**Kick-off: rotary two-finger air gripper, size 15**

Builders of small assembly machines buy their grippers from our dealers. They need a compact rotary two-finger gripper, worked by air, to pick and place parts of up to 0.24 kg. It is a premium product, bought for accuracy and long service, so cost comes after both. We expect to make 2,000 a year.

**Performance**
- The fingers move parallel, 4 mm each.
- At 5 bar, each finger grips with 24 N closing and 25 N opening, 20 mm out from the jaw seat.
- It runs 180 cycles a minute.
- Under grip, the jaws return to within ±0.02 mm.

**Supply and surroundings**
- Filtered air at 1.5 to 6 bar, with no oil added, from the machine's valve and throttles.
- 0 to 60 °C, indoors.

**Size**
- At most 48 × 40 mm across and 48 mm high, with the fingers anywhere in their travel.
- At most 200 g, because it rides on light, fast axes.

**What it must fit**
- Rear mount: a 12 mm centring bore and three M3 screws on a 29 mm circle.
- Side mount, on three sides: two M3 screws 12 mm apart, with a 3 mm dowel midway.
- Customers' jaws: they sit on a flat 8 mm wide, with a 3.5 mm locating bore and an M3 screw 6 mm further out. The locating bores are 14 mm apart closed and 22 mm open.
- Air: two M3 ports, both on the side that has no mount.

**Dealers**
- They sell from the shelf and set nothing. Whatever we adjust must stay as we left it.
- Leave room for a port label and a rating label.

## Design

**What the fingers ask of the air**

A part of 0.24 kg weighs 2.35 N, so 24 N a finger is ten times its weight. The harder load is the lever. The jaws push 20 mm out from their seat, and whatever drives the fingers sits below their guide, so each finger tries to tip. At 180 cycles a minute a stroke has 0.167 s.

A rotary drive leaves two choices: what turns, and how turning becomes 4 mm of travel.

For the second I compare a crank with a spiral cam. A crank that gives 4 mm in 90° has a radius of 2 / sin 45° = 2.83 mm. Its force is least at mid stroke, and its two pins would stand only 5.7 mm apart. A spiral slot rises evenly, 4 mm in 90° or 2.55 mm a radian, so before friction the force is the same all along the travel. That is about 10% more than the crank gives at mid stroke. I take the cam. Its pressure angle falls from 20° closed to 13° open, far from jamming.

For the motor I compare a rack and piston with a vane. On an 8 mm pinion, a single piston needs a bore of about 14 mm. It would fit, and a round piston seal leaks less than a vane's lip. But it needs a cross bore with end caps, a rack and a pinion, and the teeth add play. A vane needs one shaft in a round chamber, on the same axis as the rear mount. I accept the harder seal.

The chamber is Ø21.5 × 13 round a Ø10 hub. At 5 bar the torque is 0.5 × 13 × (10.75² − 5²) / 2 = 294 N·mm. I estimate that the seals take 63 at a friction of 0.2, which leaves 231 N·mm. Each finger gets half: 231 / 2 / 2.55 = 45 N before the friction of cam and guide. With an efficiency of 0.63 that makes 28 N at mid stroke. The open end is the worst place, at about 0.59, and still gives 27 N.

**Keeping a short finger from tipping**

From the middle of the cam to the grip point is 32.7 mm, and the finger is 14.8 mm long. On a plain slide, 24 N × 32.7 / 14.8 puts 53 N on each end. At a friction of 0.15 that costs 16 N, so the cam would have to give 40 N, and after its own friction it gives about 30. A plain slide fails.

So each finger runs on two rows of six crossed rollers, Ø2 × 1.9, between two hardened rails. The gaps in a row add up to 2.8 mm, and the rollers travel 2 mm, half the finger's stroke, so no cage is needed. At 6 bar the grip is greatest with the fingers closed, 38 N, and the tipping moment is 38 × 32.7 = 1.2 N·m. If only two rollers a row carried it, 7.2 mm apart, each would take about 122 N. Rails and fingers are therefore stainless 420, milled, hardened and ground.

One rail stands against its wall. The other has 0.3 mm behind it, and two M3 set screws push it in until the play is gone. Resin over the screws keeps that setting. The guide holder between rails and body is stainless 303, turned and milled. Over the 26 mm between its walls, aluminium would outgrow the rails by about 14 µm from 20 to 60 °C, and 303 by half that. Stamped plates on the fingers' ends keep the rollers in.

**A chamber that seals at its corners**

The case is split across the chamber into a cover and a body, both turned from 6061 bar and hard anodised. Each has its part of the chamber, its bearing seat and its spigot or recess cut in one chucking, so they run true to each other. The spigot is 0.1 mm longer than the recess. Its end alone seats, so no slit crosses the lip's path. In steel the two would weigh about 107 g more and break the mass limit.

Shaft and vane are one piece of hardened stainless 420, with nitrile moulded over the vane. The lip runs round three edges and on into a collar at each end of the hub, or air would pass round the hub's ends. The fixed wall is two like halves in moulded acetal, with a nitrile blade pushed in between. Air at 6 bar presses the blade on one half with 0.6 × 13 × 5.75 = 45 N, which pegs carry into both case halves.

The air also pushes the rotor sideways, with at most 0.6 × 13 × 15.75 = 123 N, or 61 N on each of two bought 5 × 9 × 3 ball bearings. Their static rating is about 170 N. An O-ring with a thin steel back-up ring, cut from strip, guards each bearing.

**From shaft to finger**

The cam is a 2 mm plate of 16MnCr5, laser cut, its slots finished by milling, then nitrided. It is pressed on a square nose, 0.015 mm tight, so that reversing 360 times a minute works nothing loose. An M2.5 bolt holds it down and carries no torque. Each nose is ground to suit its lot of cams, because a tighter fit could crack the hard skin in the corners of the square.

A pin of hardened C45 goes right through each finger. Its head locates the jaw and its foot carries a roller in the cam's slot. A set screw stops a lug on the cam, which trims the 14 mm closed spacing, and resin seals it too. At the open end the vane meets the acetal wall.

There are no cables. A stroke takes 0.92 cm³ of air through 1.2 mm ducts, at about 5 m/s, so the ducts don't limit the speed. Valve, check valves, throttles and tubes belong to the machine.

**Putting it together**

Dowel, bearing and back-up ring go into the body, then the greased rotor. With the shaft's rear end on an anvil, the cam is pressed on, so the bearing is spared. The fixed wall and the cover follow, and the case can be leak tested before the guide hides the cam. Next come the holder, the fingers with their pins and rollers, and the rails. Four M2.5 screws clamp rails and holder to the body together. The guide rollers are pushed in as whole rows, then the outer plates go on, the set screws are adjusted and sealed, and the labels stuck on. The cam traps the rotor, so a new vane seal is factory work.

**Against the brief**

- Stroke and jaw spacing: met, 4 mm each, 14 to 22 mm.
- Grip, closing, 24 N: met by calculation, 27 N at the worst place. The frictions are estimates, so it is to be tested.
- Grip, opening, 25 N: met by calculation, but narrowly. The same 27 N, 26.8 before rounding, is only 7% more, and a seal friction of 0.25 instead of 0.2 would use that up. It is to be measured before release. If it falls short, the chamber must become longer than 13 mm, for which the height limit leaves room.
- Payload: met at 5 bar, where each finger grips with ten times the weight. Missed at 1.5 bar, where only about 3 N a finger is left, too little to hold 0.24 kg between plain jaws. Full grip there would take 2 × 24 × 2.55 / 0.59 + 63 = 270 N·mm, three times the vane's 88, and the size limit has no room for that. Question to the buyer, to be settled before release: may parts be lighter below 5 bar, with the limit printed on the rating label?
- 180 cycles a minute: to be tested, with throttles set for strokes of about 0.15 s. There are no cushions, so without throttles the rotor hits its stops hard.
- ±0.02 mm under grip: to be tested. Unloaded, a finger has about 0.09 mm of slack at its cam roller, which the grip takes up.
- 1.5 to 6 bar: by calculation it starts at 63 / 59 = 1.1 bar. If seal friction reached 0.28, that would rise to 1.5, so it is to be tested cold.
- Air without oil, 0 to 60 °C: nitrile and lithium-soap grease suit both; grease life is to be tested.
- Long service: not shown. The buyer must name the number of cycles, and the wear of seals, guides and cam rollers is to be tested over it.
- Size: met, against 48 × 40 × 48 mm. It is 42 × 36 × 43 mm closed, and 43.4 mm long with the fingers open.
- Mass: estimated at 180 g against 200, to be weighed.
- Mounts, jaws and ports: met. The rear has a 12 mm boss and three M3 threads on a 29 mm circle. Three sides have two M3 threads 12 mm apart, with a 3 mm dowel hole midway, and the fourth has both M3 ports. Each jaw gets a flat 8 mm wide across its chamfers, a pin head for its 3.5 mm bore and an M3 thread 6 mm further out.
- Settings and labels: met. All three set screws are under resin, and the labels, 5 and 8 mm high, fit on the body's neck, which is 9.8 mm high.
- 2,000 a year: met with turning and milling; only the stopper, the rubber and the end plates need moulds or dies. Cost: not costed.

Two weaknesses remain. The grip is lost when the air is, since there is no spring or brake. A part can then drop on someone's hand, so the instructions packed with each gripper call for a pilot-operated check valve with a hand vent in each air line, near the gripper. How long the vane's seals then hold a 0.24 kg part with the supply cut must be tested before release. The guides have no wipers, so dusty work will shorten their life. Wipers on the fingers' ends would still leave the 0.5 mm gaps beside each finger open from above, so the same instructions keep the gripper to clean assembly work. The model doesn't have the limit for parts below 5 bar on its rating label yet, since that waits for the buyer's answer.

design.py (build123d, millimetres) builds the pieces and their assembly, and ends with product, the parts list, where each made piece names the folder of its shop programs. Its other words: bodies: what moves as one, the first standing still; joins: how the copies of a body hold; joints: a tree, each at 0 in the pose drawn; stops: copies that meet at the end of a range; followers: pushed along until they touch; order: each copy with the way it comes from, and how far; show: about six seconds of the product at work; stands: false if it is held, hung or bolted down; mounted: what a wall, door or bench holds; pushed: stays until it is moved on; in_place: wound, tied or threaded where it sits; yearly: how many are made in a year; spec: the ratings, loads, sizes and flows of such a product; drives: what moves each axis; tools: tool points with their payload. Part 1 of 2:

FILE: design.py
"""Two-finger parallel air gripper, size 15: a vane motor turns a spiral cam, which drives two fingers on crossed rollers.

The gripper's own frame: Z runs along the shaft from the rear mounting face to the fingers,
X is the fingers' travel, and the air ports look toward -Y. It is drawn closed.
"""
from math import atan, atan2, cos, degrees, pi, radians, sin, sqrt, tan

from build123d import *


# Ratings
STROKE = 4  # of each finger
CLOSED_X = 7  # finger pin from the axis
SWING = 90  # of the vane
RATED_BAR, TOP_BAR = 5, 6
CLOSING_N, OPENING_N, GRIP_REACH = 24, 25, 20  # of each finger at RATED_BAR, this far out from its pad
PAYLOAD_KG = 0.24
CYCLES_A_MINUTE = 180
# Chamber, seals, guides and the cam rollers' bores are greased for life with lithium-soap pneumatic grease, NLGI 2
SEAL_FRICTION, ROLLER_FRICTION, GUIDE_EFFICIENCY = 0.2, 0.2, 0.96  # starting from rest
LIP_LOAD, COLLAR_LOAD, RING_LOAD, STOPPER_LOAD = 0.42, 0.43, 0.4, 0.45  # N on each mm of sealing line, in the anodised case

# Shop standards
PITCH = {1.6: 0.35, 2.5: 0.45, 3: 0.5}  # ISO metric coarse
DRILL_POINT = 140
EDGE = 0.2  # broken edge
LEAD = 0.3  # lead-in chamfer
PILOT_PLAY = 0.03  # comes off each spigot
RUNNING_PLAY = 0.03  # comes off each finger pin's foot, on which a cam roller runs
SCREW_D = 2.5  # ISO 4762, cover and rails
SCREW_L, SCREW_HOLE, SCREW_TAP = 12, 2.9, 6.3
MOUNT_D = 3  # every mounting thread and dowel hole
MOUNT_DEPTH = 6
SET_D, SET_L = 3, 4  # ISO 4026, under sealant

# Cover
CASE_D, COVER_H = 34, 9.5
BOSS_D, BOSS_H = 12, 1.5  # h9 centring boss
BOSS_PLAY = 0.04  # turned to 11.96, and 11.985 once anodised
BOLT_CIRCLE = 29
CASE_SCREW_ANGLES = (30, 150, 270)
REAR_MOUNT_ANGLES = (90, 210, 330)
NOTCH_W, NOTCH_DEPTH = 5.5, 3
PORT_SIDE, PORT_SPREAD = 270, 25
CLOSE_PORT, OPEN_PORT = PORT_SIDE + PORT_SPREAD, PORT_SIDE - PORT_SPREAD
PORT_D, PORT_Z = 3, 5  # M3 x 0.5 air ports
PORT_DEPTH = 4.5
SPOT_D, SPOT_DEPTH = 7, 0.6
DUCT_D, DUCT_R = 1.2, 7.5  # air ducts into the chamber's rear wall
DUCT_OVERRUN = 0.8

# Vane chamber, seals and bearings, alike in cover and body
CHAMBER_D, CHAMBER_H, CHAMBER_CORNER = 21.5, 13, 1.5
CHAMBER_Z = 6.3  # its rear wall
MOUTH_EASE = 0.04  # lead-in of each half's mouth: a third of the lips' squeeze, so that they fill it
SPIGOT_D, SPIGOT_H = 23, 2.5  # the body's recess
JOINT_GAP = 0.1  # open seam: the cover's spigot is so much longer than the recess, so its end alone seats and no slit passes the lips
CASE_CORD, CASE_GLAND_D, CASE_GLAND_DEPTH = 1, 25.4, 0.7  # O-ring 23 x 1, squeezed 20% with the seam open
SHAFT_RING_D, SHAFT_CORD = 7, 1.2  # O-ring 7 x 1.2, squeezed 12%
SEAL_BORE, COLLAR_LAP, GLAND_W = 9.1, 0.7, 1.5
SEAL_LEAD, SEAL_ANGLE = 0.85, 20  # this cone leads the O-ring in, and is the seat of the rotor's collar
SEAL_SLOPE = tan(radians(SEAL_ANGLE))
SEAL_MOUTH = SEAL_BORE + 2 * SEAL_LEAD * SEAL_SLOPE
BACKUP_D, BACKUP_BORE, BACKUP_T = 8.9, 7.2, 0.3
BEARING_BORE, BEARING_D, BEARING_W = 5, 9, 3  # MR95ZZ
BEARING_PRESS = 0.01  # its seats are N6
JOURNAL_PLAY = 0.012  # f5: the journals slide into the inner rings, so that no fitting force goes through the balls
INNER_RING_D, OUTER_RING_BORE = 6.2, 7.8
RELIEF_D, RELIEF_DEPTH = 7, 0.5  # clears the inner ring
SEAL_DEPTH = COLLAR_LAP + GLAND_W + BACKUP_T
SEAT_DEPTH = SEAL_DEPTH + BEARING_W

# Body
NECK_H, BLOCK_H = 9.8, 8.8
BODY_H = NECK_H + BLOCK_H
BLOCK_L, BLOCK_W, BLOCK_D = 42, 36, 45
BODY_CHAMBER_DEPTH = CHAMBER_Z + CHAMBER_H - COVER_H
SIDE_Z, SIDE_PITCH = 14, 12
SIDE_ANGLES = (0, 90, 180)
SIDE_DOWEL_MOUTH = 4.1
POCKET_D, POCKET_DEPTH = 32.5, 2.5  # for the cam
STOP_X, STOP_Z = -8.8, 16.5  # set screw that stops the cam when the fingers are closed
STOP_TIP = 12.7
STOP_WELL_D, STOP_WELL_Y, STOP_WELL_DEPTH = 5, -11.2, 4  # room round its tip
DOWEL_D, DOWEL_L, DOWEL_AT = 2, 6, (11, 15)  # ISO 2338 m6 in H7, shut in between two blind holes; clocks the holder
DOWEL_ROOM, DOWEL_PLAY = 0.5, 0.06

# Guide holder
HOLDER_L, HOLDER_W, HOLDER_D = 41, 35, 44.2
HOLDER_BASE = 2.9
CHANNEL_W, CHANNEL_DEPTH = 13, 0.6
WALL_TOP_Y, WALL_BEVEL = 14.7, 30
PRELOAD_GAP, PRELOAD_X = 0.3, 10.3
PILOT_BORE, PILOT_H = 30, 1.2
PILOT_GAP = (112, 252)  # the pilot ring is open here for the cam's lug
WASHER_RECESS_D, WASHER_RECESS_DEPTH = 7, 0.8
BOLT_RECESS_D, BOLT_RECESS_DEPTH = 5, 1.3  # clears the joint bolt's head by 0.3, and leaves a floor of 1 under the channel
PIN_SLOT_W = 4.7  # passes a cam roller on its pin; the slot's inner end leads it into the closed cam

# Rails and crossed rollers
RAIL_L, RAIL_W, RAIL_H = 41, 6.7, 6.5
RAIL_Y = 6.4  # inner face from the axis
RAIL_SCREW_X, RAIL_SCREW_Y = 15.8, 10.2
RAIL_CBORE_D, RAIL_CBORE_DEPTH = 5, 2.7
TRACK_Z = 2.9  # roller track above the rail seat
VEE_RELIEF_W, VEE_RELIEF_DEPTH = 0.8, 1.7
ROLLER_D, ROLLER_L, ROLLERS_A_ROW = 2, 1.9, 6
TRACK_MOUTH = ROLLER_D + 2 * LEAD  # lead-in of the fingers' raceways, under the end plates

# Fingers, about the pin and from the rail seat
FINGER_L, FINGER_W = 14.8, 11.8
FINGER_INNER = -4.9
FINGER_OUTER = FINGER_INNER + FINGER_L
FINGER_UNDER, FINGER_SHOULDER = 0.2, 6.2
PAD_W, PAD_Z, PAD_CHAMFER, PAD_ROOT = 8, 8.5, 0.5, 0.2
JAW_THREAD_X = 6
PLATE_T, PLATE_UNDER, PLATE_CORNER = 0.8, 0.1, 0.4
EAR_PLAY, EAR_TIP = 0.2, 0.5
PLATE_SCREW_D, PLATE_SCREW_HEAD, PLATE_SINK = 1.6, 3, 3.2  # miniature countersunk screw
PLATE_SCREW_Y, PLATE_SCREW_Z = 3, 4.6
PLATE_SCREW_L, PLATE_HOLE, PLATE_TAP = 3, 2.1, 3
TRACK_Y = (RAIL_Y + FINGER_W / 2) / 2
ROLLER_GAP = (FINGER_L - ROLLERS_A_ROW * ROLLER_D) / (ROLLERS_A_ROW + 1)  # no cage: the gaps add up to more than half the stroke
VEE_DEPTH = ROLLER_D / sqrt(2) - (RAIL_Y - TRACK_Y)  # of the 90 degree grooves in rail and finger

# Finger pin, pressed in from below: its head locates the jaw, its foot carries the cam roller
PIN_HEAD_D, PIN_HEAD_H = 3.5, 2
PIN_L, PIN_PRESS = 13.7, 0.015  # under the head
PIN_COLLAR_D = 4.2  # seats under the finger, and keeps the roller in the cam
CAM_ROLLER_D, CAM_ROLLER_BORE, CAM_ROLLER_W = 4.5, 3, 2.3

# Cam
CAM_D, CAM_T, CAM_LIFT = 29, 2, 0.2
CAM_SLOT_PLAY = 0.06
CAM_SLOT_W = CAM_ROLLER_D + CAM_SLOT_PLAY
CAM_OVERRUN, CAM_ARCS = 2, 3  # degrees past each end; arcs to a flank
LUG_R, LUG_BACK, LUG_ROOT = 15.9, 220, 212
KEY_AF, KEY_CORNER = 3.7, 1  # broached square; its wide corners spare the nitrided case in the press fit
SPANNER_HOLE, SPANNER_R, SPANNER_ANGLE = 3.2, 11, 135  # two holes hold the cam on the mill and against the joint bolt's torque

# Vane shaft, in one piece with its vane, about the middle of the chamber
HUB_D, HUB_GAP = 10, 0.15  # the steel hub runs to this gap from each wall, and holds the stopper's seal off the collars
LAND_D = SHAFT_RING_D
JOURNAL_D = BEARING_BORE - JOURNAL_PLAY
END_PLAY = 0.1
CAM_SEAT_D, CAM_PRESS = 4.9, 0.015  # the cam is pressed on the square nose, ground to suit it within 0.005, down to a shoulder that runs all round
NOSE_AF = KEY_AF + CAM_PRESS
NOSE_SINK = 0.2
BOLT_D, BOLT_L, BOLT_TAP = 2.5, 6, 6  # joint bolt, tightened to 0.3 N m; it keeps the cam on and carries no torque
BOLT_HEAD_D, BOLT_HEAD_H = 4.5, 0.8  # wafer head, which turns under the holder's floor
BOLT_FREE_D, BOLT_FREE = 2.6, 2  # counterbore, which keeps the thread out of the nose and gives the bolt length to stretch
WASHER_D, WASHER_BORE, WASHER_T = 6, 2.7, 0.5  # ISO 7089
VANE_T, VANE_FILLET, VANE_CORNER = 1.5, 3.5, 0.4
VANE_GAP = 1.2  # from its steel edges to the chamber's walls
VANE_TIP, VANE_H = CHAMBER_D / 2 - VANE_GAP, CHAMBER_H - 2 * VANE_GAP

# The vane's rubber, 60 Shore A
SHEATH_T, SHEATH_PLAY = 0.85, 0.35  # on each face of the vane; off the chamber's walls
SHEATH_ROOT, SHEATH_ROOT_W = 3.6, 5  # it follows the vane's fillets on to the hub
LIP_W, LIP_ANGLE, SQUEEZE = 0.25, 30, 0.14  # a narrow crest, squeezed by 10% of its rubber
COLLAR_CREST, COLLAR_BACK = 0.2, 0.6  # each collar tapers in from the hub's rim, and bears on its cone for this length, 0.09 tight

# Stopper: two like halves, with the seal in the slot between them
STOPPER_SWING = SWING + 2  # leaves the closed end to the set screw
VANE_CLOSED = PORT_SIDE - 180 - STOPPER_SWING / 2 + SWING
POST_W, POST_SLOT, POST_PLAY, DRAFT = 5, 1.7, 0.25, 1
STOPPER_SEAL_W, STOPPER_SEAL_BEVEL, STOPPER_SQUEEZE = 1.5, 0.55, 0.15  # 70 Shore A; the air presses it on further
WING_R, WING_T, WING_H = 7.5, 3, CHAMBER_H - 2 * POST_PLAY
WING_ROOT = 0.4  # radius
AIRWAY_W, AIRWAY_DEPTH, AIRWAY_CORNER = 7.8, 1.3, 0.5  # notch in the wings over both air openings
PEG_SPREADS, PEG_HOLES, PEG_ROOTS = (55, 105), (3.5, 2.5), (0.3, 0.2)  # main pegs, which take most of the air's load on the cheek, and tail pegs
PEG_BOSS_D = 4.3  # carries the main pegs
PEG_H, PEG_DEPTH, PEG_PLAY = 1.8, 1.8, 0.14

# Blank labels on the neck: width round it and height
PORT_LABEL, RATING_LABEL = (21, 5), (28, 8)
LABEL_T, LABEL_CORNER, LABEL_Z = 0.1, 1, 0.9

# Levels along the shaft
Z_VANE = CHAMBER_Z + CHAMBER_H / 2
Z_HOLDER = COVER_H + BODY_H
Z_POCKET = Z_HOLDER - POCKET_DEPTH
Z_CAM = Z_POCKET + CAM_LIFT
Z_RAIL = Z_HOLDER + HOLDER_BASE
Z_GRIP = Z_RAIL + PAD_Z + GRIP_REACH
HUB_END = CHAMBER_H / 2 - HUB_GAP
SHOULDER = CHAMBER_H / 2 + SEAL_DEPTH - END_PLAY / 2
JOURNAL_END = CHAMBER_H / 2 + SEAT_DEPTH
FLATS_Z = Z_CAM - Z_VANE
NOSE_END = FLATS_Z + CAM_T - NOSE_SINK

RAIL_SCREWS = [(sx * RAIL_SCREW_X, sy * RAIL_SCREW_Y) for sy in (1, -1) for sx in (1, -1)]
PEG_SEATS = [(hole, (PORT_SIDE - spread, PORT_SIDE + spread)) for hole, spread in zip(PEG_HOLES, PEG_SPREADS)]
BASE = (Align.CENTER, Align.CENTER, Align.MIN)
HUNG = (Align.CENTER, Align.CENTER, Align.MAX)


def polar(radius, angle):
    return radius * cos(radians(angle)), radius * sin(radians(angle))


def radial(angle, distance, z):
    """A plane that looks outward at this angle round the shaft, with its x level."""
    return Plane((*polar(distance, angle), z), x_dir=(*polar(1, angle + 90), 0), z_dir=(*polar(1, angle), 0))


def point_length(diameter):
    return diameter / 2 / tan(radians(DRILL_POINT / 2))


def tap_drill(size, depth):
    """Diameter and full depth of the drilled hole under a blind thread."""
    return size - PITCH[size], depth + 2 * PITCH[size]


def mouth(size):
    """Diameter of the chamfer on a thread."""
    return size + 0.6 * PITCH[size]


def side_distance(angle):
    return BLOCK_L / 2 if angle % 180 == 0 else BLOCK_W / 2


def cam_track(angle, offset=0):
    """A point of the spiral that a roller follows, or of a curve that runs beside it, outward by offset."""
    rise = STROKE / radians(SWING)
    radius = CLOSED_X + rise * radians(angle)
    (x, y), (dx, dy) = polar(radius, angle), polar(offset, angle - degrees(atan2(rise, radius)))
    return x + dx, y + dy


def cam_flank(offset):
    """Ends and middles of the arcs that make one flank of a cam slot."""
    step = (SWING + 2 * CAM_OVERRUN) / (2 * CAM_ARCS)
    return [cam_track(k * step - CAM_OVERRUN, offset) for k in range(2 * CAM_ARCS + 1)]


def section(points, rounds=()):
    """Half section in the XZ plane through (radius, z) points, with (point, radius) corners rounded."""
    with BuildSketch(Plane.XZ) as sketch:
        with BuildLine():
            Polyline(points, close=True)
        make_face()
        for corner, radius in rounds:
            fillet(sketch.vertices().sort_by_distance((*corner, 0))[0], radius)
    return sketch.sketch


class DrilledHole(BasePartObject):
    """A hole down from the location: (diameter, depth) steps, a 90 degree mouth and the drill's point."""

    def __init__(self, *steps, mouth_d=0, mode=Mode.SUBTRACT):
        first, (last, depth) = steps[0][0], steps[-1]
        points = [(0, 0), (mouth_d / 2, 0)] if mouth_d else [(0, 0)]
        z = (first - mouth_d) / 2 if mouth_d else 0
        for diameter, to in steps:
            points += [(diameter / 2, z), (diameter / 2, -to)]
            z = -to
        points.append((0, -depth - point_length(last)))
        outline = Face(Wire.make_polygon([(r, 0, h) for r, h in points]))
        super().__init__(Solid.revolve(outline, 360, Axis.Z), mode=mode)


def tapped_hole(size, depth):
    DrilledHole((size, depth), tap_drill(size, depth), mouth_d=mouth(size))


def chamber_wall(floor, way):
    """Section from the chamber's corner in to the bottom of the bearing seat; way points into the metal."""
    seat = (BEARING_D - BEARING_PRESS) / 2
    steps = [(CHAMBER_D / 2, 0), (SEAL_MOUTH / 2, 0), (SEAL_BORE / 2, SEAL_LEAD), (SEAL_BORE / 2, SEAL_DEPTH - EDGE),
             (seat, SEAL_DEPTH), (seat, SEAT_DEPTH), (RELIEF_D / 2, SEAT_DEPTH)]
    return [(r, floor + way * depth) for r, depth in steps]


def peg_seats(floor, way):
    """Chamfered holes for the stopper's pegs, begun clear of the chamber's round corner; way points into the metal."""
    for hole, angles in PEG_SEATS:
        with Locations(*[Plane((*polar(WING_R, a), floor - way * EDGE), z_dir=(0, 0, -way)) for a in angles]):
            DrilledHole((hole, EDGE + PEG_DEPTH), mouth_d=hole + 4 * EDGE)


def vee_groove(face, way):
    """Section of a raceway with its relief slot, in a face at this y; way points into the metal."""
    half, root = VEE_RELIEF_W / 2, VEE_DEPTH - VEE_RELIEF_W / 2
    side = [(0, VEE_DEPTH), (root, half), (VEE_RELIEF_DEPTH, half)]
    points = side + [(depth, -z) for depth, z in reversed(side)]
    with BuildSketch(Plane.YZ) as sketch:
        with BuildLine():
            Polyline([(face + way * depth, TRACK_Z + z) for depth, z in points], close=True)
        make_face()
    return sketch.sketch


def chamber_outline(root, grow, plane=Plane.XZ):
    """The chamber's section from this radius outward, larger all round by grow."""
    with BuildSketch(plane) as sketch:
        with Locations((root, 0)):
            Rectangle(CHAMBER_D / 2 + grow - root, CHAMBER_H + 2 * grow, align=(Align.MIN, Align.CENTER))
        fillet(sketch.vertices().group_by(Axis.X)[-1], CHAMBER_CORNER + grow)
    return sketch.sketch


def cover_outside():
    r, boss = CASE_D / 2, (BOSS_D - BOSS_PLAY) / 2
    return [(0, -BOSS_H), (boss - LEAD, -BOSS_H), (boss, LEAD - BOSS_H), (boss, 0), (r - LEAD, 0), (r, LEAD)]


def cover_front():
    r, spigot, flange, top = CASE_D / 2, (SPIGOT_D - PILOT_PLAY) / 2, COVER_H - JOINT_GAP, COVER_H + SPIGOT_H
    return [(r, flange - EDGE), (r - EDGE, flange), (spigot, flange), (spigot, top - EDGE), (spigot - EDGE, top)]


def chamber_mouth(joint, way):
    """Section from the seated face of the case joint into the bore; way points along the bore."""
    return [(CHAMBER_D / 2 + MOUTH_EASE, joint), (CHAMBER_D / 2, joint + way * LEAD)]


def make_cover():
    """Rear half of the motor case, with the ports and the rear mounting face."""
    wall = chamber_wall(CHAMBER_Z, -1)
    bottom = CHAMBER_Z - SEAT_DEPTH - RELIEF_DEPTH
    spot = CASE_D / 2 - SPOT_DEPTH
    with BuildPart() as cover:
        inside = chamber_mouth(COVER_H + SPIGOT_H, -1) + wall + [(RELIEF_D / 2, bottom), (0, bottom)]
        revolve(section(cover_outside() + cover_front() + inside, [(wall[0], CHAMBER_CORNER)]), Axis.Z)
        # Screw pockets, open to the rim
        with BuildSketch():
            with PolarLocations(BOLT_CIRCLE / 2, 3, CASE_SCREW_ANGLES[0]):
                SlotCenterPoint((NOTCH_W / 2, 0), (0, 0), NOTCH_W)
        extrude(amount=NOTCH_DEPTH, mode=Mode.SUBTRACT)
        with PolarLocations(BOLT_CIRCLE / 2, 3, CASE_SCREW_ANGLES[0]):
            Hole(SCREW_HOLE / 2)
        # Rear mounting threads
        with Locations(*[Plane((*polar(BOLT_CIRCLE / 2, a), 0), z_dir=(0, 0, -1)) for a in REAR_MOUNT_ANGLES]):
            tapped_hole(MOUNT_D, MOUNT_DEPTH)
        # Ports, each with a duct to one side of the stopper
        with Locations(*[radial(a, spot, PORT_Z) for a in (CLOSE_PORT, OPEN_PORT)]):
            Cylinder(SPOT_D / 2, 2 * SPOT_DEPTH, align=BASE, mode=Mode.SUBTRACT)
            tapped_hole(PORT_D, PORT_DEPTH)
            DrilledHole((DUCT_D, spot - DUCT_R + DUCT_OVERRUN))
        with Locations(*[(*polar(DUCT_R, a), CHAMBER_Z) for a in (CLOSE_PORT, OPEN_PORT)]):
            DrilledHole((DUCT_D, CHAMBER_Z - PORT_Z + EDGE))
        # Seats of the stopper's pegs
        peg_seats(CHAMBER_Z, -1)
    return cover.part


def body_neck():
    neck, block = CASE_D / 2, BLOCK_D / 2
    return [(neck - EDGE, 0), (neck, EDGE), (neck, NECK_H), (block - EDGE, NECK_H), (block, NECK_H + EDGE)]


def body_joint():
    recess = SPIGOT_D / 2
    return [(CASE_GLAND_D / 2, 0), (CASE_GLAND_D / 2, CASE_GLAND_DEPTH), (recess + LEAD, CASE_GLAND_DEPTH),
            (recess, CASE_GLAND_DEPTH + LEAD), (recess, SPIGOT_H), *chamber_mouth(SPIGOT_H, 1)]


def body_pocket():
    r, floor = POCKET_D / 2, BODY_H - POCKET_DEPTH
    return [(r + LEAD, BODY_H), (r, BODY_H - LEAD), (r, floor), (RELIEF_D / 2, floor)]


def make_body():
    """Front half of the motor case, with the side mounts and the cam pocket. Its origin lies in the case joint."""
    wall = chamber_wall(BODY_CHAMBER_DEPTH, 1)
    front = [(BLOCK_D / 2, BODY_H - EDGE), (BLOCK_D / 2 - EDGE, BODY_H)]
    with BuildPart() as body:
        revolve(section(body_neck() + front + body_pocket() + (body_joint() + wall)[::-1], [(wall[0], CHAMBER_CORNER)]), Axis.Z)
        # Four flats, with their edges broken
        with BuildPart(mode=Mode.INTERSECT) as block:
            with Locations((0, 0, NECK_H)):
                Box(BLOCK_L, BLOCK_W, BLOCK_H, align=BASE)
            chamfer(block.edges().filter_by(Axis.Z, reverse=True), EDGE)
            Cylinder(CASE_D / 2 + EDGE, NECK_H, align=BASE)
        # Threads for the cover, and seats of the stopper's pegs
        with Locations(*[Plane((*polar(BOLT_CIRCLE / 2, a), 0), z_dir=(0, 0, -1)) for a in CASE_SCREW_ANGLES]):
            tapped_hole(SCREW_D, SCREW_TAP)
        peg_seats(BODY_CHAMBER_DEPTH, 1)
        # Threads for the rails, and the holder's dowel
        with Locations(*[(x, y, BODY_H) for x, y in RAIL_SCREWS]):
            tapped_hole(SCREW_D, SCREW_TAP)
        with Locations((*DOWEL_AT, BODY_H)):
            DrilledHole((DOWEL_D, DOWEL_L / 2 + DOWEL_ROOM), mouth_d=DOWEL_D + 2 * LEAD)
        # Side mounts: two M3 threads and a 3 H7 dowel hole
        with Locations(*[radial(a, side_distance(a), SIDE_Z) for a in SIDE_ANGLES]):
            DrilledHole((MOUNT_D, MOUNT_DEPTH + DOWEL_ROOM), mouth_d=SIDE_DOWEL_MOUTH)
            with GridLocations(SIDE_PITCH, 0, 2, 1):
                tapped_hole(MOUNT_D, MOUNT_DEPTH)
        # Stop screw
        with Locations((STOP_X, STOP_WELL_Y, BODY_H)):
            Cylinder(STOP_WELL_D / 2, STOP_WELL_DEPTH, align=HUNG, mode=Mode.SUBTRACT)
        with Locations(radial(PORT_SIDE, BLOCK_W / 2, STOP_Z)):
            with Locations((STOP_X, 0)):
                DrilledHole((SET_D, BLOCK_W / 2 + STOP_WELL_Y), mouth_d=mouth(SET_D))
    return body.part


def holder_underside():
    r, pilot = HOLDER_D / 2, (POCKET_D - PILOT_PLAY) / 2
    return [(pilot - LEAD, -PILOT_H), (pilot, LEAD - PILOT_H), (pilot, 0), (r - EDGE, 0), (r, EDGE)]


def make_guide_holder():
    """Carries the rails and closes the cam pocket. Its origin lies in its underside."""
    top, wall = HOLDER_BASE + RAIL_H, RAIL_Y + RAIL_W
    inside = [(0, top), (0, BOLT_RECESS_DEPTH), (BOLT_RECESS_D / 2, BOLT_RECESS_DEPTH), (BOLT_RECESS_D / 2, WASHER_RECESS_DEPTH),
              (WASHER_RECESS_D / 2, WASHER_RECESS_DEPTH), (WASHER_RECESS_D / 2, 0), (PILOT_BORE / 2, 0), (PILOT_BORE / 2, -PILOT_H)]
    drop = (HOLDER_W / 2 - WALL_TOP_Y) * tan(radians(WALL_BEVEL))
    with BuildPart() as holder:
        revolve(section(holder_underside() + [(HOLDER_D / 2, top)] + inside), Axis.Z)
        # Four flats, with their rear edges broken, and the bevelled walls
        with BuildPart(mode=Mode.INTERSECT) as block:
            Box(HOLDER_L, HOLDER_W, top, align=BASE)
            chamfer(block.edges().group_by(Axis.Z)[0], EDGE)
            Cylinder(POCKET_D / 2, PILOT_H, align=HUNG)
        with BuildSketch(Plane.YZ):
            side = [(HOLDER_W / 2, -PILOT_H), (HOLDER_W / 2, top - drop), (WALL_TOP_Y, top)]
            Polygon(*side, *[(-y, z) for y, z in reversed(side)], align=None)
        extrude(amount=HOLDER_L / 2, both=True, mode=Mode.INTERSECT)
        # Rail seats, wider on the side of the adjustable rail, and the channel under the fingers
        with BuildSketch(Plane.YZ):
            with Locations((-PRELOAD_GAP / 2, HOLDER_BASE)):
                Rectangle(2 * wall + PRELOAD_GAP, RAIL_H, align=(Align.CENTER, Align.MIN))
            with Locations((0, HOLDER_BASE)):
                Rectangle(CHANNEL_W, 2 * CHANNEL_DEPTH)
        extrude(amount=HOLDER_L / 2, both=True, mode=Mode.SUBTRACT)
        chamfer(holder.edges().filter_by(Axis.X).group_by(Axis.Z)[-1].sort_by(Axis.Y)[1:3], EDGE)
        # Gap in the pilot ring
        with BuildSketch():
            Polygon((0, 0), *[polar(HOLDER_D, a) for a in (PILOT_GAP[0], sum(PILOT_GAP) / 2, PILOT_GAP[1])], align=None)
        extrude(amount=-PILOT_H, mode=Mode.SUBTRACT)
        # Slots for the finger pins, with a lead-in for their rollers
        with BuildSketch():
            with PolarLocations(CLOSED_X + STROKE / 2, 2):
                SlotCenterToCenter(STROKE, PIN_SLOT_W)
        extrude(amount=HOLDER_BASE, mode=Mode.SUBTRACT)
        chamfer(holder.edges(Select.NEW).group_by(Axis.Z)[-1], LEAD)
        with Locations(*RAIL_SCREWS):
            Hole(SCREW_HOLE / 2)
        with Locations(Plane((*DOWEL_AT, 0), z_dir=(0, 0, -1))):
            DrilledHole((DOWEL_D + DOWEL_PLAY, DOWEL_L / 2 + DOWEL_ROOM), mouth_d=DOWEL_D + 2 * LEAD)
        # Preload screws
        with Locations(radial(PORT_SIDE, HOLDER_W / 2, HOLDER_BASE + TRACK_Z)):
            with GridLocations(2 * PRELOAD_X, 0, 2, 1):
                DrilledHole((SET_D, HOLDER_W / 2 - wall), mouth_d=mouth(SET_D))
    return holder.part


def make_rail():
    """Its origin lies in the middle of the lower edge of its grooved face."""
    with BuildPart() as rail:
        Box(RAIL_L, RAIL_W, RAIL_H, align=(Align.CENTER, Align.MIN, Align.MIN))
        chamfer(rail.edges().filter_by(Axis.Z, reverse=True), EDGE)
        extrude(vee_groove(0, 1), RAIL_L / 2, both=True, mode=Mode.SUBTRACT)
        with Locations((0, RAIL_SCREW_Y - RAIL_Y, RAIL_H)):
            with GridLocations(2 * RAIL_SCREW_X, 0, 2, 1):
                CounterBoreHole(SCREW_HOLE / 2, RAIL_CBORE_D / 2, RAIL_CBORE_DEPTH)
    return rail.part


def make_finger():
    """Its origin lies on the pin's axis, at the level of the rail seats."""
    with BuildPart() as finger:
        with BuildSketch(Plane.YZ.offset(FINGER_INNER)) as profile:
            with Locations((0, FINGER_UNDER)):
                Rectangle(FINGER_W, FINGER_SHOULDER - FINGER_UNDER, align=(Align.CENTER, Align.MIN))
                Rectangle(PAD_W, PAD_Z - FINGER_UNDER, align=(Align.CENTER, Align.MIN))
            fillet(profile.vertices().group_by(Axis.Y)[1].sort_by(Axis.X)[1:3], PAD_ROOT)
            chamfer(profile.vertices().group_by(Axis.Y)[-1], PAD_CHAMFER)
        extrude(amount=FINGER_L)
        chamfer(finger.edges().filter_by(Axis.Y).group_by(Axis.Z)[-1], EDGE)
        # Raceways, with a lead-in at each end
        for side in (1, -1):
            extrude(vee_groove(side * FINGER_W / 2, -side), FINGER_L, both=True, mode=Mode.SUBTRACT)
        with Locations(radial(0, FINGER_OUTER, TRACK_Z), radial(180, -FINGER_INNER, TRACK_Z)):
            with GridLocations(2 * TRACK_Y, 0, 2, 1):
                Cone(0, TRACK_MOUTH / 2, TRACK_MOUTH / 2, align=HUNG, mode=Mode.SUBTRACT)
        # Seat of the pin, and the jaw's thread
        with Locations(Plane((0, 0, FINGER_UNDER), z_dir=(0, 0, -1))):
            DrilledHole((PIN_HEAD_D, PAD_Z), mouth_d=PIN_HEAD_D + 2 * EDGE)
        with Locations((JAW_THREAD_X, 0, PAD_Z)):
            tapped_hole(MOUNT_D, MOUNT_DEPTH)
        # Threads for the end plates
        with Locations(radial(0, FINGER_OUTER, PLATE_SCREW_Z), radial(180, -FINGER_INNER, PLATE_SCREW_Z)):
            with GridLocations(2 * PLATE_SCREW_Y, 0, 2, 1):
                DrilledHole((PLATE_SCREW_D, PLATE_TAP), tap_drill(PLATE_SCREW_D, PLATE_TAP), mouth_d=PLATE_HOLE)
    return finger.part


def plate_corners():
    """(x, y, radius) round the end plate; y counts from the rail seat."""
    half, apex = FINGER_W / 2, RAIL_Y + VEE_DEPTH - EAR_PLAY * sqrt(2)
    side = [(half, PLATE_UNDER, PLATE_CORNER), (half, TRACK_Z - apex + half, PLATE_CORNER), (apex, TRACK_Z, EAR_TIP),
            (half, TRACK_Z + apex - half, PLATE_CORNER), (half, RAIL_H, PLATE_CORNER)]
    return side + [(-x, y, r) for x, y, r in reversed(side)]


def make_end_plate():
    """Its ears reach into the rails' grooves and keep the rollers in."""
    with BuildPart() as plate:
        with BuildSketch() as outline:
            Polygon(*[(x, y) for x, y, _ in plate_corners()], align=None)
            for x, y, radius in plate_corners():
                fillet(outline.vertices().sort_by_distance((x, y, 0))[0], radius)
        extrude(amount=PLATE_T)
        with Locations((0, PLATE_SCREW_Z, PLATE_T)):
            with GridLocations(2 * PLATE_SCREW_Y, 0, 2, 1):
                DrilledHole((PLATE_HOLE, PLATE_T), mouth_d=PLATE_SINK)
    return plate.part


def pin_outline():
    """From the foot to the head, which stands on z = 0."""
    foot, seat, head = (CAM_ROLLER_BORE - RUNNING_PLAY) / 2, (PIN_HEAD_D + PIN_PRESS) / 2, (PIN_HEAD_D - PILOT_PLAY) / 2
    collar, low, high = PIN_COLLAR_D / 2, -HOLDER_BASE - PAD_Z, FINGER_UNDER - PAD_Z
    return [(foot - LEAD, -PIN_L), (foot, LEAD - PIN_L), (foot, low), (collar, low), (collar, high), (seat, high), (seat, -2 * LEAD),
            (head, 0), (head, PIN_HEAD_H - LEAD), (head - LEAD, PIN_HEAD_H)]


def make_finger_pin():
    with BuildPart() as pin:
        revolve(section([(0, -PIN_L), *pin_outline(), (0, PIN_HEAD_H)]), Axis.Z)
    return pin.part


def make_cam_roller():
    with BuildPart() as roller:
        Cylinder(CAM_ROLLER_D / 2, CAM_ROLLER_W, align=BASE)
        chamfer(roller.edges().filter_by(GeomType.CIRCLE), LEAD)
        with Locations((0, 0, CAM_ROLLER_W)):
            DrilledHole((CAM_ROLLER_BORE, CAM_ROLLER_W), mouth_d=CAM_ROLLER_BORE + 2 * EDGE)
    return roller.part


def lug_corners():
    """From the root of the stop face round the lug to the foot of its back."""
    return [(-sqrt((CAM_D / 2) ** 2 - STOP_TIP ** 2), -STOP_TIP), (-sqrt(LUG_R ** 2 - STOP_TIP ** 2), -STOP_TIP),
            polar(LUG_R, LUG_BACK), polar(CAM_D / 2, LUG_ROOT)]


def make_cam():
    """Two Archimedean slots: turned clockwise by SWING, each pushes its roller out by STROKE."""
    outer, inner = cam_flank(CAM_SLOT_W / 2), cam_flank(-CAM_SLOT_W / 2)
    with BuildSketch() as slot:
        with BuildLine():
            for flank in (outer, inner):
                for k in range(0, 2 * CAM_ARCS, 2):
                    ThreePointArc(*flank[k:k + 3])
            SagittaArc(inner[-1], outer[-1], CAM_SLOT_W / 2)
            SagittaArc(outer[0], inner[0], CAM_SLOT_W / 2)
        make_face()
    with BuildPart() as cam:
        with BuildSketch():
            Circle(CAM_D / 2)
            Polygon((0, 0), *reversed(lug_corners()), align=None)
            with PolarLocations(0, 2):
                add(slot.sketch, mode=Mode.SUBTRACT)
            RectangleRounded(KEY_AF, KEY_AF, KEY_CORNER, rotation=VANE_CLOSED, mode=Mode.SUBTRACT)
            with PolarLocations(SPANNER_R, 2, SPANNER_ANGLE):
                Circle(SPANNER_HOLE / 2, mode=Mode.SUBTRACT)
        extrude(amount=CAM_T)
    return cam.part


def shaft_half():
    """From the hub's rim out to the bearing's shoulder."""
    land = LAND_D / 2
    return [(HUB_D / 2, HUB_END), (land, HUB_END), (land, SHOULDER - 2 * LEAD), (land - LEAD, SHOULDER), (JOURNAL_D / 2, SHOULDER)]


def shaft_front():
    seat = CAM_SEAT_D / 2
    return shaft_half() + [(JOURNAL_D / 2, JOURNAL_END), (seat, JOURNAL_END + LEAD), (seat, FLATS_Z)]


def shaft_rear():
    journal = JOURNAL_D / 2
    return [(r, -z) for r, z in shaft_half() + [(journal, JOURNAL_END - LEAD), (journal - LEAD, JOURNAL_END)]]


def shaft_section():
    return section([(0, -JOURNAL_END), *reversed(shaft_rear()), *shaft_front(), (0, FLATS_Z)])


def vane_edge():
    """From the vane's front edge round its tip to its rear edge."""
    corner = [(VANE_TIP - VANE_CORNER, VANE_H / 2), (VANE_TIP, VANE_H / 2 - VANE_CORNER)]
    return corner + [(r, -z) for r, z in reversed(corner)]


def vane_plan(skin):
    """Hub and vane seen along the shaft, with a fillet on each side of the root, under a skin of this thickness."""
    with BuildSketch() as plan:
        Circle(HUB_D / 2 + skin)
        Rectangle(CHAMBER_D / 2, VANE_T + 2 * skin, align=(Align.MIN, Align.CENTER))
        fillet(plan.vertices().sort_by_distance((HUB_D / 2, 0, 0))[:2], VANE_FILLET - skin)
    return plan.sketch


def make_vane_shaft():
    """Shaft and vane in one piece. The vane and one flat of the nose look toward +X."""
    with BuildPart() as shaft:
        # Vane
        extrude(vane_plan(0), VANE_H / 2, both=True)
        revolve(section([(0, VANE_H / 2), *vane_edge(), (0, -VANE_H / 2)]), Axis.Z, mode=Mode.INTERSECT)
        # Hub, seal lands and journals
        revolve(shaft_section(), Axis.Z)
        # Square nose for the cam, and the joint bolt's thread
        with BuildSketch(Plane.XY.offset(FLATS_Z)) as nose:
            Rectangle(NOSE_AF, NOSE_AF)
            chamfer(nose.vertices(), KEY_CORNER)
        extrude(amount=NOSE_END - FLATS_Z)
        chamfer(shaft.edges().group_by(Axis.Z)[-1], LEAD)
        with Locations((0, 0, NOSE_END)):
            DrilledHole((BOLT_FREE_D, BOLT_FREE), (BOLT_D, BOLT_TAP), tap_drill(BOLT_D, BOLT_TAP))
    return shaft.part


def make_vane_seal():
    """Nitrile baked on the vane shaft. It lies flat, with the shaft's axis along Y. Its lip runs round three edges into two collars, which shut the way round the hub's ends."""
    shaft = Rot(-90, 0, 0) * make_vane_shaft()
    crest, end = HUB_D / 2 - (HUB_GAP + COLLAR_CREST) * SEAL_SLOPE, CHAMBER_H / 2 + COLLAR_LAP
    collar = [(LAND_D / 2, HUB_END), (HUB_D / 2, HUB_END), (crest, CHAMBER_H / 2 + COLLAR_CREST), (crest - COLLAR_BACK, end), (LAND_D / 2, end)]
    flank = (SQUEEZE + SHEATH_PLAY + EDGE) * tan(radians(LIP_ANGLE))
    with BuildPart() as seal:
        # Sheath
        extrude(chamber_outline(SHEATH_ROOT, -SHEATH_PLAY, Plane.XY), SHEATH_ROOT_W / 2, both=True)
        extrude(Plane.XZ * vane_plan(SHEATH_T), CHAMBER_H / 2, both=True, mode=Mode.INTERSECT)
        # Lip: a crest and its two flanks
        crest_band = extrude(chamber_outline(SHEATH_ROOT, SQUEEZE, Plane.XY), LIP_W / 2, both=True)
        for side in crest_band.faces().filter_by(Plane.XY):
            extrude(side, flank, taper=90 - LIP_ANGLE)
        # Collars
        for turn in (90, -90):
            revolve(Rot(turn, 0, 0) * section(collar), Axis.Y)
        add(shaft, mode=Mode.SUBTRACT)
    return seal.part


def make_stopper():
    """One half of the chamber's fixed wall: a cheek along +X that backs the seal, and a wing that ends the vane's swing. Turned over, it is the other half."""
    end = 180 - STOPPER_SWING / 2
    with BuildPart() as wing:
        with BuildSketch():
            Circle(WING_R + WING_T / 2)
            Circle(WING_R - WING_T / 2, mode=Mode.SUBTRACT)
            Polygon((0, 0), *[polar(CHAMBER_D, a) for a in (0, end / 2, end)], align=None, mode=Mode.INTERSECT)
            Rectangle(2 * CHAMBER_D, (POST_SLOT + POST_W) / 2, mode=Mode.SUBTRACT)
            with Locations(Rot(0, 0, end)):
                add(vane_plan(SHEATH_T), mode=Mode.SUBTRACT)
        extrude(amount=WING_H / 2, both=True, taper=DRAFT)
        # Boss of the main pegs
        with BuildSketch():
            with Locations(polar(WING_R, PEG_SPREADS[0])):
                Circle(PEG_BOSS_D / 2)
        extrude(amount=WING_H / 2, both=True, taper=DRAFT)
        fillet(wing.edges(Select.NEW).filter_by(lambda e: e.bounding_box().size.Z > WING_T), WING_ROOT)
        # An airway at each end
        with BuildSketch(Plane.YZ):
            with GridLocations(0, WING_H, 1, 2):
                RectangleRounded(AIRWAY_W, 2 * AIRWAY_DEPTH, AIRWAY_CORNER)
        extrude(amount=CHAMBER_D / 2, mode=Mode.SUBTRACT)
    with BuildPart() as stopper:
        # Cheek
        with BuildSketch():
            Circle(CHAMBER_D / 2 - POST_PLAY)
            Circle(HUB_D / 2 + POST_PLAY, mode=Mode.SUBTRACT)
            with Locations((0, POST_SLOT / 2)):
                Rectangle(CHAMBER_D, (POST_W - POST_SLOT) / 2, align=(Align.MIN, Align.MIN), mode=Mode.INTERSECT)
        extrude(amount=WING_H / 2, both=True, taper=DRAFT)
        fillet(stopper.edges().filter_by(GeomType.CIRCLE).filter_by(lambda e: e.radius > WING_R and abs(e.center().Z) > WING_H / 4), CHAMBER_CORNER)
        # Wing
        add(wing.part)
        fillet(stopper.edges(Select.NEW).filter_by(lambda e: e.bounding_box().size.Z > WING_T), WING_ROOT)
        # Pegs that sit in cover and body
        for spread, hole, root in zip(PEG_SPREADS, PEG_HOLES, PEG_ROOTS):
            with Locations(polar(WING_R, spread)):
                Cylinder((hole - PEG_PLAY) / 2, WING_H + 2 * PEG_H)
            fillet(stopper.edges(Select.NEW), root)
        levels = stopper.edges().group_by(Axis.Z)
        chamfer(levels[0] + levels[-1], LEAD)
    return stopper.part


def make_stopper_seal():
    """A nitrile blade with a lip all round, which centres itself between hub and walls. It lies flat, with the shaft's axis along Y."""
    with BuildPart() as seal:
        extrude(chamber_outline(HUB_D / 2 - STOPPER_SQUEEZE, STOPPER_SQUEEZE, Plane.XY), STOPPER_SEAL_W / 2, both=True)
        chamfer(seal.edges().filter_by(Axis.Z, reverse=True), STOPPER_SEAL_BEVEL)
    return seal.part


def make_backup_ring():
    with BuildPart() as ring:
        Cylinder(BACKUP_D / 2, BACKUP_T, align=BASE)
        Hole(BACKUP_BORE / 2)
    return ring.part


# Bought parts


def hex_socket(across_flats, top, depth):
    with BuildSketch(Plane.XY.offset(top - depth)) as sketch:
        RegularPolygon(across_flats / 2, 6, major_radius=False)
    return sketch.sketch


def shank(size, length):
    return [(0, -length), (size / 2 - 0.12 * size, -length), (size / 2, 0.12 * size - length)]


def make_socket_screw():
    """ISO 4762 M2.5"""
    head_d, head_h, key, key_depth = 4.5, 2.5, 2, 1.4
    with BuildPart() as screw:
        head = [(SCREW_D / 2, 0), (head_d / 2, 0), (head_d / 2, head_h), (0, head_h)]
        revolve(section(shank(SCREW_D, SCREW_L) + head, [(head[2], 2 * EDGE)]), Axis.Z)
        extrude(hex_socket(key, head_h, key_depth), key_depth, mode=Mode.SUBTRACT)
        with Locations((0, 0, head_h)):
            DrilledHole((key - EDGE / 2, key_depth), mouth_d=key + 2 * EDGE)
    return screw.part


def make_joint_bolt():
    """Wafer-head screw, cross recess H1"""
    recess_d, recess_w, recess_depth = 2.6, 0.55, 1.3
    with BuildPart() as bolt:
        head = [(BOLT_D / 2, 0), (BOLT_HEAD_D / 2, 0), (BOLT_HEAD_D / 2, BOLT_HEAD_H), (0, BOLT_HEAD_H)]
        revolve(section(shank(BOLT_D, BOLT_L) + head, [(head[2], EDGE)]), Axis.Z)
        floor = BOLT_HEAD_H - recess_depth
        for plane in (Plane.XZ, Plane.YZ):
            with BuildSketch(plane):
                Polygon((-recess_d / 2, BOLT_HEAD_H), (-recess_w, floor), (recess_w, floor), (recess_d / 2, BOLT_HEAD_H), align=None)
            extrude(amount=recess_w / 2, both=True, mode=Mode.SUBTRACT)
    return bolt.part


def make_washer():
    with BuildPart() as washer:
        Cylinder(WASHER_D / 2, WASHER_T, align=BASE)
        Hole(WASHER_BORE / 2)
    return washer.part


def make_plate_screw():
    """Miniature countersunk screw, cross recess H0"""
    rim, recess_d, recess_w, recess_depth = (PLATE_SINK - PLATE_SCREW_HEAD) / 2, 1.9, 0.45, 0.9
    neck = -(PLATE_SINK - PLATE_SCREW_D) / 2
    with BuildPart() as screw:
        head = [(PLATE_SCREW_D / 2, neck), (PLATE_SCREW_HEAD / 2, -rim), (PLATE_SCREW_HEAD / 2, 0), (0, 0)]
        revolve(section(shank(PLATE_SCREW_D, PLATE_SCREW_L) + head), Axis.Z)
        for plane in (Plane.XZ, Plane.YZ):
            with BuildSketch(plane):
                Polygon((-recess_d / 2, 0), (-recess_w, -recess_depth), (recess_w, -recess_depth), (recess_d / 2, 0), align=None)
            extrude(amount=recess_w / 2, both=True, mode=Mode.SUBTRACT)
    return screw.part


def make_set_screw():
    """ISO 4026 M3"""
    key, key_depth = 1.5, 1.5
    with BuildPart() as screw:
        revolve(section(shank(SET_D, SET_L) + [(SET_D / 2, 0), (0, 0)]), Axis.Z)
        extrude(hex_socket(key, 0, key_depth), key_depth, mode=Mode.SUBTRACT)
    return screw.part


def make_sealant(depth):
    """Resin that fills a hole's mouth down to the set screw."""
    lead = (mouth(SET_D) - SET_D) / 2
    with BuildPart() as plug:
        revolve(section([(0, 0), (mouth(SET_D) / 2, 0), (SET_D / 2, -lead), (SET_D / 2, -depth), (0, -depth)]), Axis.Z)
    return plug.part

def make_dowel():
    with BuildPart() as dowel:
        Cylinder(DOWEL_D / 2, DOWEL_L, align=BASE)
        chamfer(dowel.edges().filter_by(GeomType.CIRCLE), EDGE)
    return dowel.part


def make_guide_roller():
    with BuildPart() as roller:
        Cylinder(ROLLER_D / 2, ROLLER_L)
        chamfer(roller.edges().filter_by(GeomType.CIRCLE), EDGE / 2)
    return roller.part


def make_inner_ring():
    with BuildPart() as ring:
        Cylinder(INNER_RING_D / 2, BEARING_W, align=BASE)
        Hole(BEARING_BORE / 2)
        chamfer(ring.edges().filter_by(GeomType.CIRCLE).sort_by(SortBy.RADIUS)[:2], EDGE)
    return ring.part


def make_outer_ring():
    """With balls and shields as one block, set back from the faces."""
    with BuildPart() as ring:
        Cylinder(BEARING_D / 2, BEARING_W, align=BASE)
        chamfer(ring.edges().filter_by(GeomType.CIRCLE), EDGE)
        with Locations((0, 0, 0), (0, 0, BEARING_W)):
            Cylinder(OUTER_RING_BORE / 2, 2 * EDGE, mode=Mode.SUBTRACT)
        Hole((INNER_RING_D + 2 * RUNNING_PLAY) / 2)
    return ring.part


def make_o_ring(bore, cord):
    with BuildPart() as ring:
        Torus((bore + cord) / 2, cord / 2)
    return ring.part


def make_label(width, height):
    """Film as it lies on the neck, facing +X."""
    chord = CASE_D * sin(width / CASE_D)
    with BuildPart() as label:
        with BuildSketch(Plane.YZ):
            RectangleRounded(chord, height, LABEL_CORNER, align=(Align.CENTER, Align.MIN))
        extrude(amount=CASE_D)
        Cylinder(CASE_D / 2 + LABEL_T, height, align=BASE, mode=Mode.INTERSECT)
        Cylinder(CASE_D / 2, height, align=BASE, mode=Mode.SUBTRACT)
    return label.part


POSE = Location(Plane((0, Z_HOLDER, BLOCK_L / 2), x_dir=(0, 0, 1), z_dir=(0, -1, 0)))
ROTOR = POSE * Pos(0, 0, Z_VANE) * Rot(0, 0, VANE_CLOSED)
STATOR = POSE * Pos(0, 0, Z_VANE) * Rot(0, 0, PORT_SIDE)
UPRIGHT = Rot(90, 0, 0)
CASE_HALVES = [POSE * Pos(0, 0, Z_VANE) * Rot(turn, 0, 0) * Pos(0, 0, CHAMBER_H / 2) for turn in (180, 0)]
SIDES = [POSE * Rot(0, 0, turn) for turn in (0, 180)]
FINGERS = [side * Pos(CLOSED_X, 0, Z_RAIL) for side in SIDES]
PLATES = [finger * Location(radial(angle, distance, 0)) for finger in FINGERS for angle, distance in ((180, -FINGER_INNER), (0, FINGER_OUTER))]
GUIDE_ROLLERS = [finger * Pos(FINGER_INNER + (k + 1) * (ROLLER_D + ROLLER_GAP) - ROLLER_D / 2, side * TRACK_Y, TRACK_Z) * Rot(45 * side * (-1) ** k, 0, 0)
                 for finger in FINGERS for side in (1, -1) for k in range(ROLLERS_A_ROW)]
PRELOAD_HOLES = [POSE * Location(radial(PORT_SIDE, HOLDER_W / 2, Z_RAIL + TRACK_Z)) * Pos(x, 0) for x in (PRELOAD_X, -PRELOAD_X)]
STOP_HOLE = POSE * Location(radial(PORT_SIDE, BLOCK_W / 2, COVER_H + STOP_Z)) * Pos(STOP_X, 0)
PRELOAD_SINK = HOLDER_W / 2 - RAIL_Y - RAIL_W - SET_L
STOP_SINK = BLOCK_W / 2 - STOP_TIP - SET_L

if __name__ == "__main__":
    rail, finger, plate, pin, stopper = make_rail(), make_finger(), make_end_plate(), make_finger_pin(), make_stopper()
    cam_roller, guide_roller, backup_ring = make_cam_roller(), make_guide_roller(), make_backup_ring()
    inner_ring, outer_ring, shaft_seal = make_inner_ring(), make_outer_ring(), make_o_ring(SHAFT_RING_D, SHAFT_CORD)
    screw, plate_screw, set_screw, sealant = make_socket_screw(), make_plate_screw(), make_set_screw(), make_sealant(PRELOAD_SINK)
    assembly = Compound(children=[
        POSE * Pos(0, 0, COVER_H) * make_body(),  # Body-1
        POSE * make_cover(),  # Cover-1
        *[POSE * Pos(*polar(BOLT_CIRCLE / 2, a), NOTCH_DEPTH) * Rot(180, 0, 0) * screw for a in CASE_SCREW_ANGLES],  # Cover screw
        POSE * Pos(0, 0, COVER_H + (CASE_GLAND_DEPTH - JOINT_GAP) / 2) * make_o_ring(SPIGOT_D, CASE_CORD),  # Case O-ring-1
        *[half * Pos(0, 0, SEAL_DEPTH) * outer_ring for half in CASE_HALVES],  # Bearing outer ring
        *[half * Pos(0, 0, SEAL_DEPTH) * inner_ring for half in CASE_HALVES],  # Bearing inner ring
        *[half * Pos(0, 0, COLLAR_LAP + GLAND_W) * backup_ring for half in CASE_HALVES],  # Back-up ring
        *[half * Pos(0, 0, COLLAR_LAP + GLAND_W - SHAFT_CORD / 2) * shaft_seal for half in CASE_HALVES],  # Shaft O-ring
        *[STATOR * Rot(turn, 0, 0) * stopper for turn in (0, 180)],  # Stopper
        STATOR * UPRIGHT * make_stopper_seal(),  # Stopper seal-1
        ROTOR * make_vane_shaft(),  # Vane shaft-1
        ROTOR * UPRIGHT * make_vane_seal(),  # Vane seal-1
        POSE * Pos(0, 0, Z_CAM) * make_cam(),  # Cam-1
        POSE * Pos(0, 0, Z_CAM + CAM_T) * make_washer(),  # Joint washer-1
        POSE * Pos(0, 0, Z_CAM + CAM_T + WASHER_T) * make_joint_bolt(),  # Joint bolt-1
        POSE * Pos(*DOWEL_AT, Z_HOLDER - DOWEL_L / 2) * make_dowel(),  # Dowel-1
        POSE * Pos(0, 0, Z_HOLDER) * make_guide_holder(),  # Guide holder-1
        *[side * Pos(0, RAIL_Y, Z_RAIL) * rail for side in SIDES],  # Rail
        *[POSE * Pos(x, y, Z_RAIL + RAIL_H - RAIL_CBORE_DEPTH) * screw for x, y in RAIL_SCREWS],  # Rail screw
        *[place * finger for place in FINGERS],  # Finger
        *[place * Pos(0, 0, PAD_Z) * pin for place in FINGERS],  # Finger pin
        *[side * Pos(CLOSED_X, 0, Z_POCKET + (POCKET_DEPTH - CAM_ROLLER_W) / 2) * cam_roller for side in SIDES],  # Cam roller
        *[place * plate for place in PLATES],  # End plate
        *[place * Pos(x, PLATE_SCREW_Z, PLATE_T) * plate_screw for place in PLATES for x in (PLATE_SCREW_Y, -PLATE_SCREW_Y)],  # Plate screw
        *[place * guide_roller for place in GUIDE_ROLLERS],  # Guide roller
        *[place * Pos(0, 0, -PRELOAD_SINK) * set_screw for place in PRELOAD_HOLES],  # Preload screw
        *[place * sealant for place in PRELOAD_HOLES],  # Preload sealant
        STOP_HOLE * Pos(0, 0, -STOP_SINK) * set_screw,  # Stop screw-1
        STOP_HOLE * make_sealant(STOP_SINK),  # Stop sealant-1
        POSE * Pos(0, 0, COVER_H + LABEL_Z) * Rot(0, 0, PORT_SIDE) * make_label(*PORT_LABEL),  # Port label-1
        POSE * Pos(0, 0, COVER_H + LABEL_Z) * Rot(0, 0, PORT_SIDE - 180) * make_label(*RATING_LABEL),  # Rating label-1
    ])


def at(x, y, z):
    return [round(v, 3) for v in (POSE * Pos(x, y, z)).position]


def way(x, y, z):
    return [round(a - b, 3) for a, b in zip(at(x, y, z), at(0, 0, 0))]


def copies(name, *numbers):
    return [f"{name}-{n}" for n in numbers]


def put(names, direction, travel=20):
    return {"put": [names] if isinstance(names, str) else names, "from": direction, "travel": travel}


def row(number):
    return copies("Guide roller", *range(number * ROLLERS_A_ROW + 1, (number + 1) * ROLLERS_A_ROW + 1))


FRONT, REAR, PORTS = way(0, 0, 1), way(0, 0, -1), way(0, -1, 0)
OUT_A, OUT_B = way(1, 0, 0), way(-1, 0, 0)
VANE_NM_A_BAR = CHAMBER_H * (CHAMBER_D ** 2 - HUB_D ** 2) / 8 / 10000
SEAL_DRAG_NM = SEAL_FRICTION * (LIP_LOAD * (CHAMBER_H * CHAMBER_D / 2 + (CHAMBER_D ** 2 - HUB_D ** 2) / 4) + COLLAR_LOAD * pi * SEAL_MOUTH ** 2
                                + RING_LOAD * pi * LAND_D ** 2 + STOPPER_LOAD * CHAMBER_H * HUB_D / 2) / 1000
RATED_NM, PEAK_NM = (VANE_NM_A_BAR * bar - SEAL_DRAG_NM for bar in (RATED_BAR, TOP_BAR))
CAM_SLOPE = STROKE / radians(SWING) / (CLOSED_X + STROKE / 2)  # at mid stroke
CAM_EFFICIENCY = GUIDE_EFFICIENCY * CAM_SLOPE / tan(atan(CAM_SLOPE) + atan(ROLLER_FRICTION * CAM_ROLLER_BORE / CAM_ROLLER_D))
TOP_GRIP_N = 1000 * PEAK_NM * CAM_EFFICIENCY * radians(SWING) / (2 * STROKE)
ALUMINIUM = {"material": "aluminium 6061-T6", "finish": "anodised aluminium"}
HARD_STAINLESS = {"material": "stainless steel 420", "finish": "stainless steel"}
STAINLESS_SHEET = {"material": "stainless steel 304", "finish": "stainless steel"}
NITRILE = {"material": "rubber NBR", "finish": "black rubber"}
BEARING = {"bought": "ball bearing MR95ZZ 5x9x3", "material": "bearing steel 100Cr6", "finish": "steel"}
SOCKET_SCREW = {"bought": f"ISO4762 M{SCREW_D}x{SCREW_L}", "finish": "stainless steel"}
SET_SCREW = {"bought": f"ISO4026 M{SET_D}x{SET_L}"}
SEALANT = {"bought": "tamper-proof sealing resin", "material": "resin", "finish": "#4a4044 plastic", "grams": 0.01}
LABEL = {"material": "PET", "finish": "#d8d8d6 plastic", "grams": 0.03}

# Air is the only supply: 1.5 to 6 bar from the machine's 5/2 valve, to the two M3 ports. There are no cables, boards or sensors.
# The machine's two exhaust throttles set a stroke to about 0.15 s, so that the rotor meets its stops gently.
# The vane gives 0.059 N m a bar and its seals take 0.063, so it starts at 1.1 bar.
# At 5 bar 0.23 N m is left; the cam's 2.55 mm a radian, at an efficiency of 0.63, makes that 28 N a finger.
product = {
    "name": "Rotary two-finger air gripper, size 15",
    "yearly": 2000,
    "pieces": {
        "Body": {"folder": "body", **ALUMINIUM},
        "Cover": {"folder": "cover", **ALUMINIUM},
        "Guide holder": {"folder": "guide_holder", "material": "stainless steel 303", "finish": "stainless steel"},
        "Rail": {"folder": "rail", **HARD_STAINLESS},
        "Finger": {"folder": "finger", **HARD_STAINLESS},
        "End plate": {"folder": "end_plate", **STAINLESS_SHEET},
        "Finger pin": {"folder": "finger_pin", "material": "steel C45", "finish": "nickel"},
        "Cam roller": {"folder": "cam_roller", **HARD_STAINLESS},
        "Cam": {"folder": "cam", "material": "case-hardening steel 16MnCr5", "finish": "blackened steel"},  # cold-rolled and nitrided
        "Vane shaft": {"folder": "vane_shaft", "material": "stainless steel 420", "finish": "stainless steel"},
        "Vane seal": {"folder": "vane_seal", **NITRILE},
        "Stopper": {"folder": "stopper", "material": "acetal (POM)", "finish": "white plastic"},
        "Stopper seal": {"folder": "stopper_seal", **NITRILE},
        "Back-up ring": {"folder": "backup_ring", **STAINLESS_SHEET},
        "Bearing outer ring": {**BEARING, "grams": 0.45},
        "Bearing inner ring": {**BEARING, "grams": 0.15},
        "Shaft O-ring": {"bought": f"ORING {SHAFT_RING_D}x{SHAFT_CORD}", **NITRILE},
        "Case O-ring": {"bought": f"ORING {SPIGOT_D}x{CASE_CORD}", **NITRILE},
        "Guide roller": {"bought": f"cylindrical bearing roller {ROLLER_D} x {ROLLER_L}, hardened and ground", **HARD_STAINLESS, "grams": 0.046},
        "Cover screw": SOCKET_SCREW,
        "Rail screw": SOCKET_SCREW,
        "Plate screw": {"bought": f"miniature countersunk cross-head screw M{PLATE_SCREW_D} x {PLATE_SCREW_L}, head {PLATE_SCREW_HEAD}", **STAINLESS_SHEET, "grams": 0.07,
                        "threads": [{"male": True, "d": PLATE_SCREW_D, "pitch": PITCH[PLATE_SCREW_D], "from": [0, 0, -PLATE_T], "to": [0, 0, -PLATE_SCREW_L]}]},
        "Joint bolt": {"bought": f"wafer-head cross-recess screw M{BOLT_D} x {BOLT_L}, head {BOLT_HEAD_D} x {BOLT_HEAD_H}",
                       "material": "bolt steel 23MnB4", "finish": "zinc steel", "grams": 0.3,
                       "threads": [{"male": True, "d": BOLT_D, "pitch": PITCH[BOLT_D], "from": [0, 0, 0], "to": [0, 0, -BOLT_L]}]},
        "Joint washer": {"bought": f"ISO7089 M{BOLT_D}"},
        "Preload screw": SET_SCREW,
        "Stop screw": SET_SCREW,
        "Dowel": {"bought": f"ISO2338 {DOWEL_D}x{DOWEL_L}"},
        "Preload sealant": SEALANT,
        "Stop sealant": SEALANT,
        "Port label": {"bought": "self-adhesive polyester label {} x {}".format(*PORT_LABEL), **LABEL},
        "Rating label": {"bought": "self-adhesive polyester label {} x {}".format(*RATING_LABEL), **LABEL},
    },
    "bodies": {
        "case": ["Body-1"],
        "rotor": ["Vane shaft-1", "Vane seal-1", "Cam-1", "Joint washer-1", "Joint bolt-1", *copies("Bearing inner ring", 1, 2)],
        "finger A": ["Finger-1", "Finger pin-1", *copies("End plate", 1, 2), *copies("Plate screw", 1, 2, 3, 4), *row(0), *row(1)],
        "finger B": ["Finger-2", "Finger pin-2", *copies("End plate", 3, 4), *copies("Plate screw", 5, 6, 7, 8), *row(2), *row(3)],
        "cam roller A": ["Cam roller-1"],
        "cam roller B": ["Cam roller-2"],
    },
    "joins": [
        ["Bearing outer ring-1", "Cover-1", "press"],
        ["Bearing outer ring-2", "Body-1", "press"],
        ["Dowel-1", "Body-1", "press"],
        ["Vane seal-1", "Vane shaft-1", "overmould"],
        ["Cam-1", "Vane shaft-1", "press"],
        ["Finger pin-1", "Finger-1", "press"],
        ["Finger pin-2", "Finger-2", "press"],
        # Thread locker on the screws, which turn or shake at every stroke
        ["Joint bolt-1", "Vane shaft-1", "glue"],
        *[[f"Plate screw-{n + 1}", f"Finger-{n // 4 + 1}", "glue"] for n in range(8)],
        *[[screw, "Body-1", "glue"] for screw in copies("Rail screw", 1, 2, 3, 4) + copies("Cover screw", 1, 2, 3)],
        # Resin that locks the set screws, and the labels
        ["Preload sealant-1", "Guide holder-1", "glue"],
        ["Preload sealant-2", "Guide holder-1", "glue"],
        ["Stop sealant-1", "Body-1", "glue"],
        ["Port label-1", "Body-1", "glue"],
        ["Rating label-1", "Body-1", "glue"],
    ],
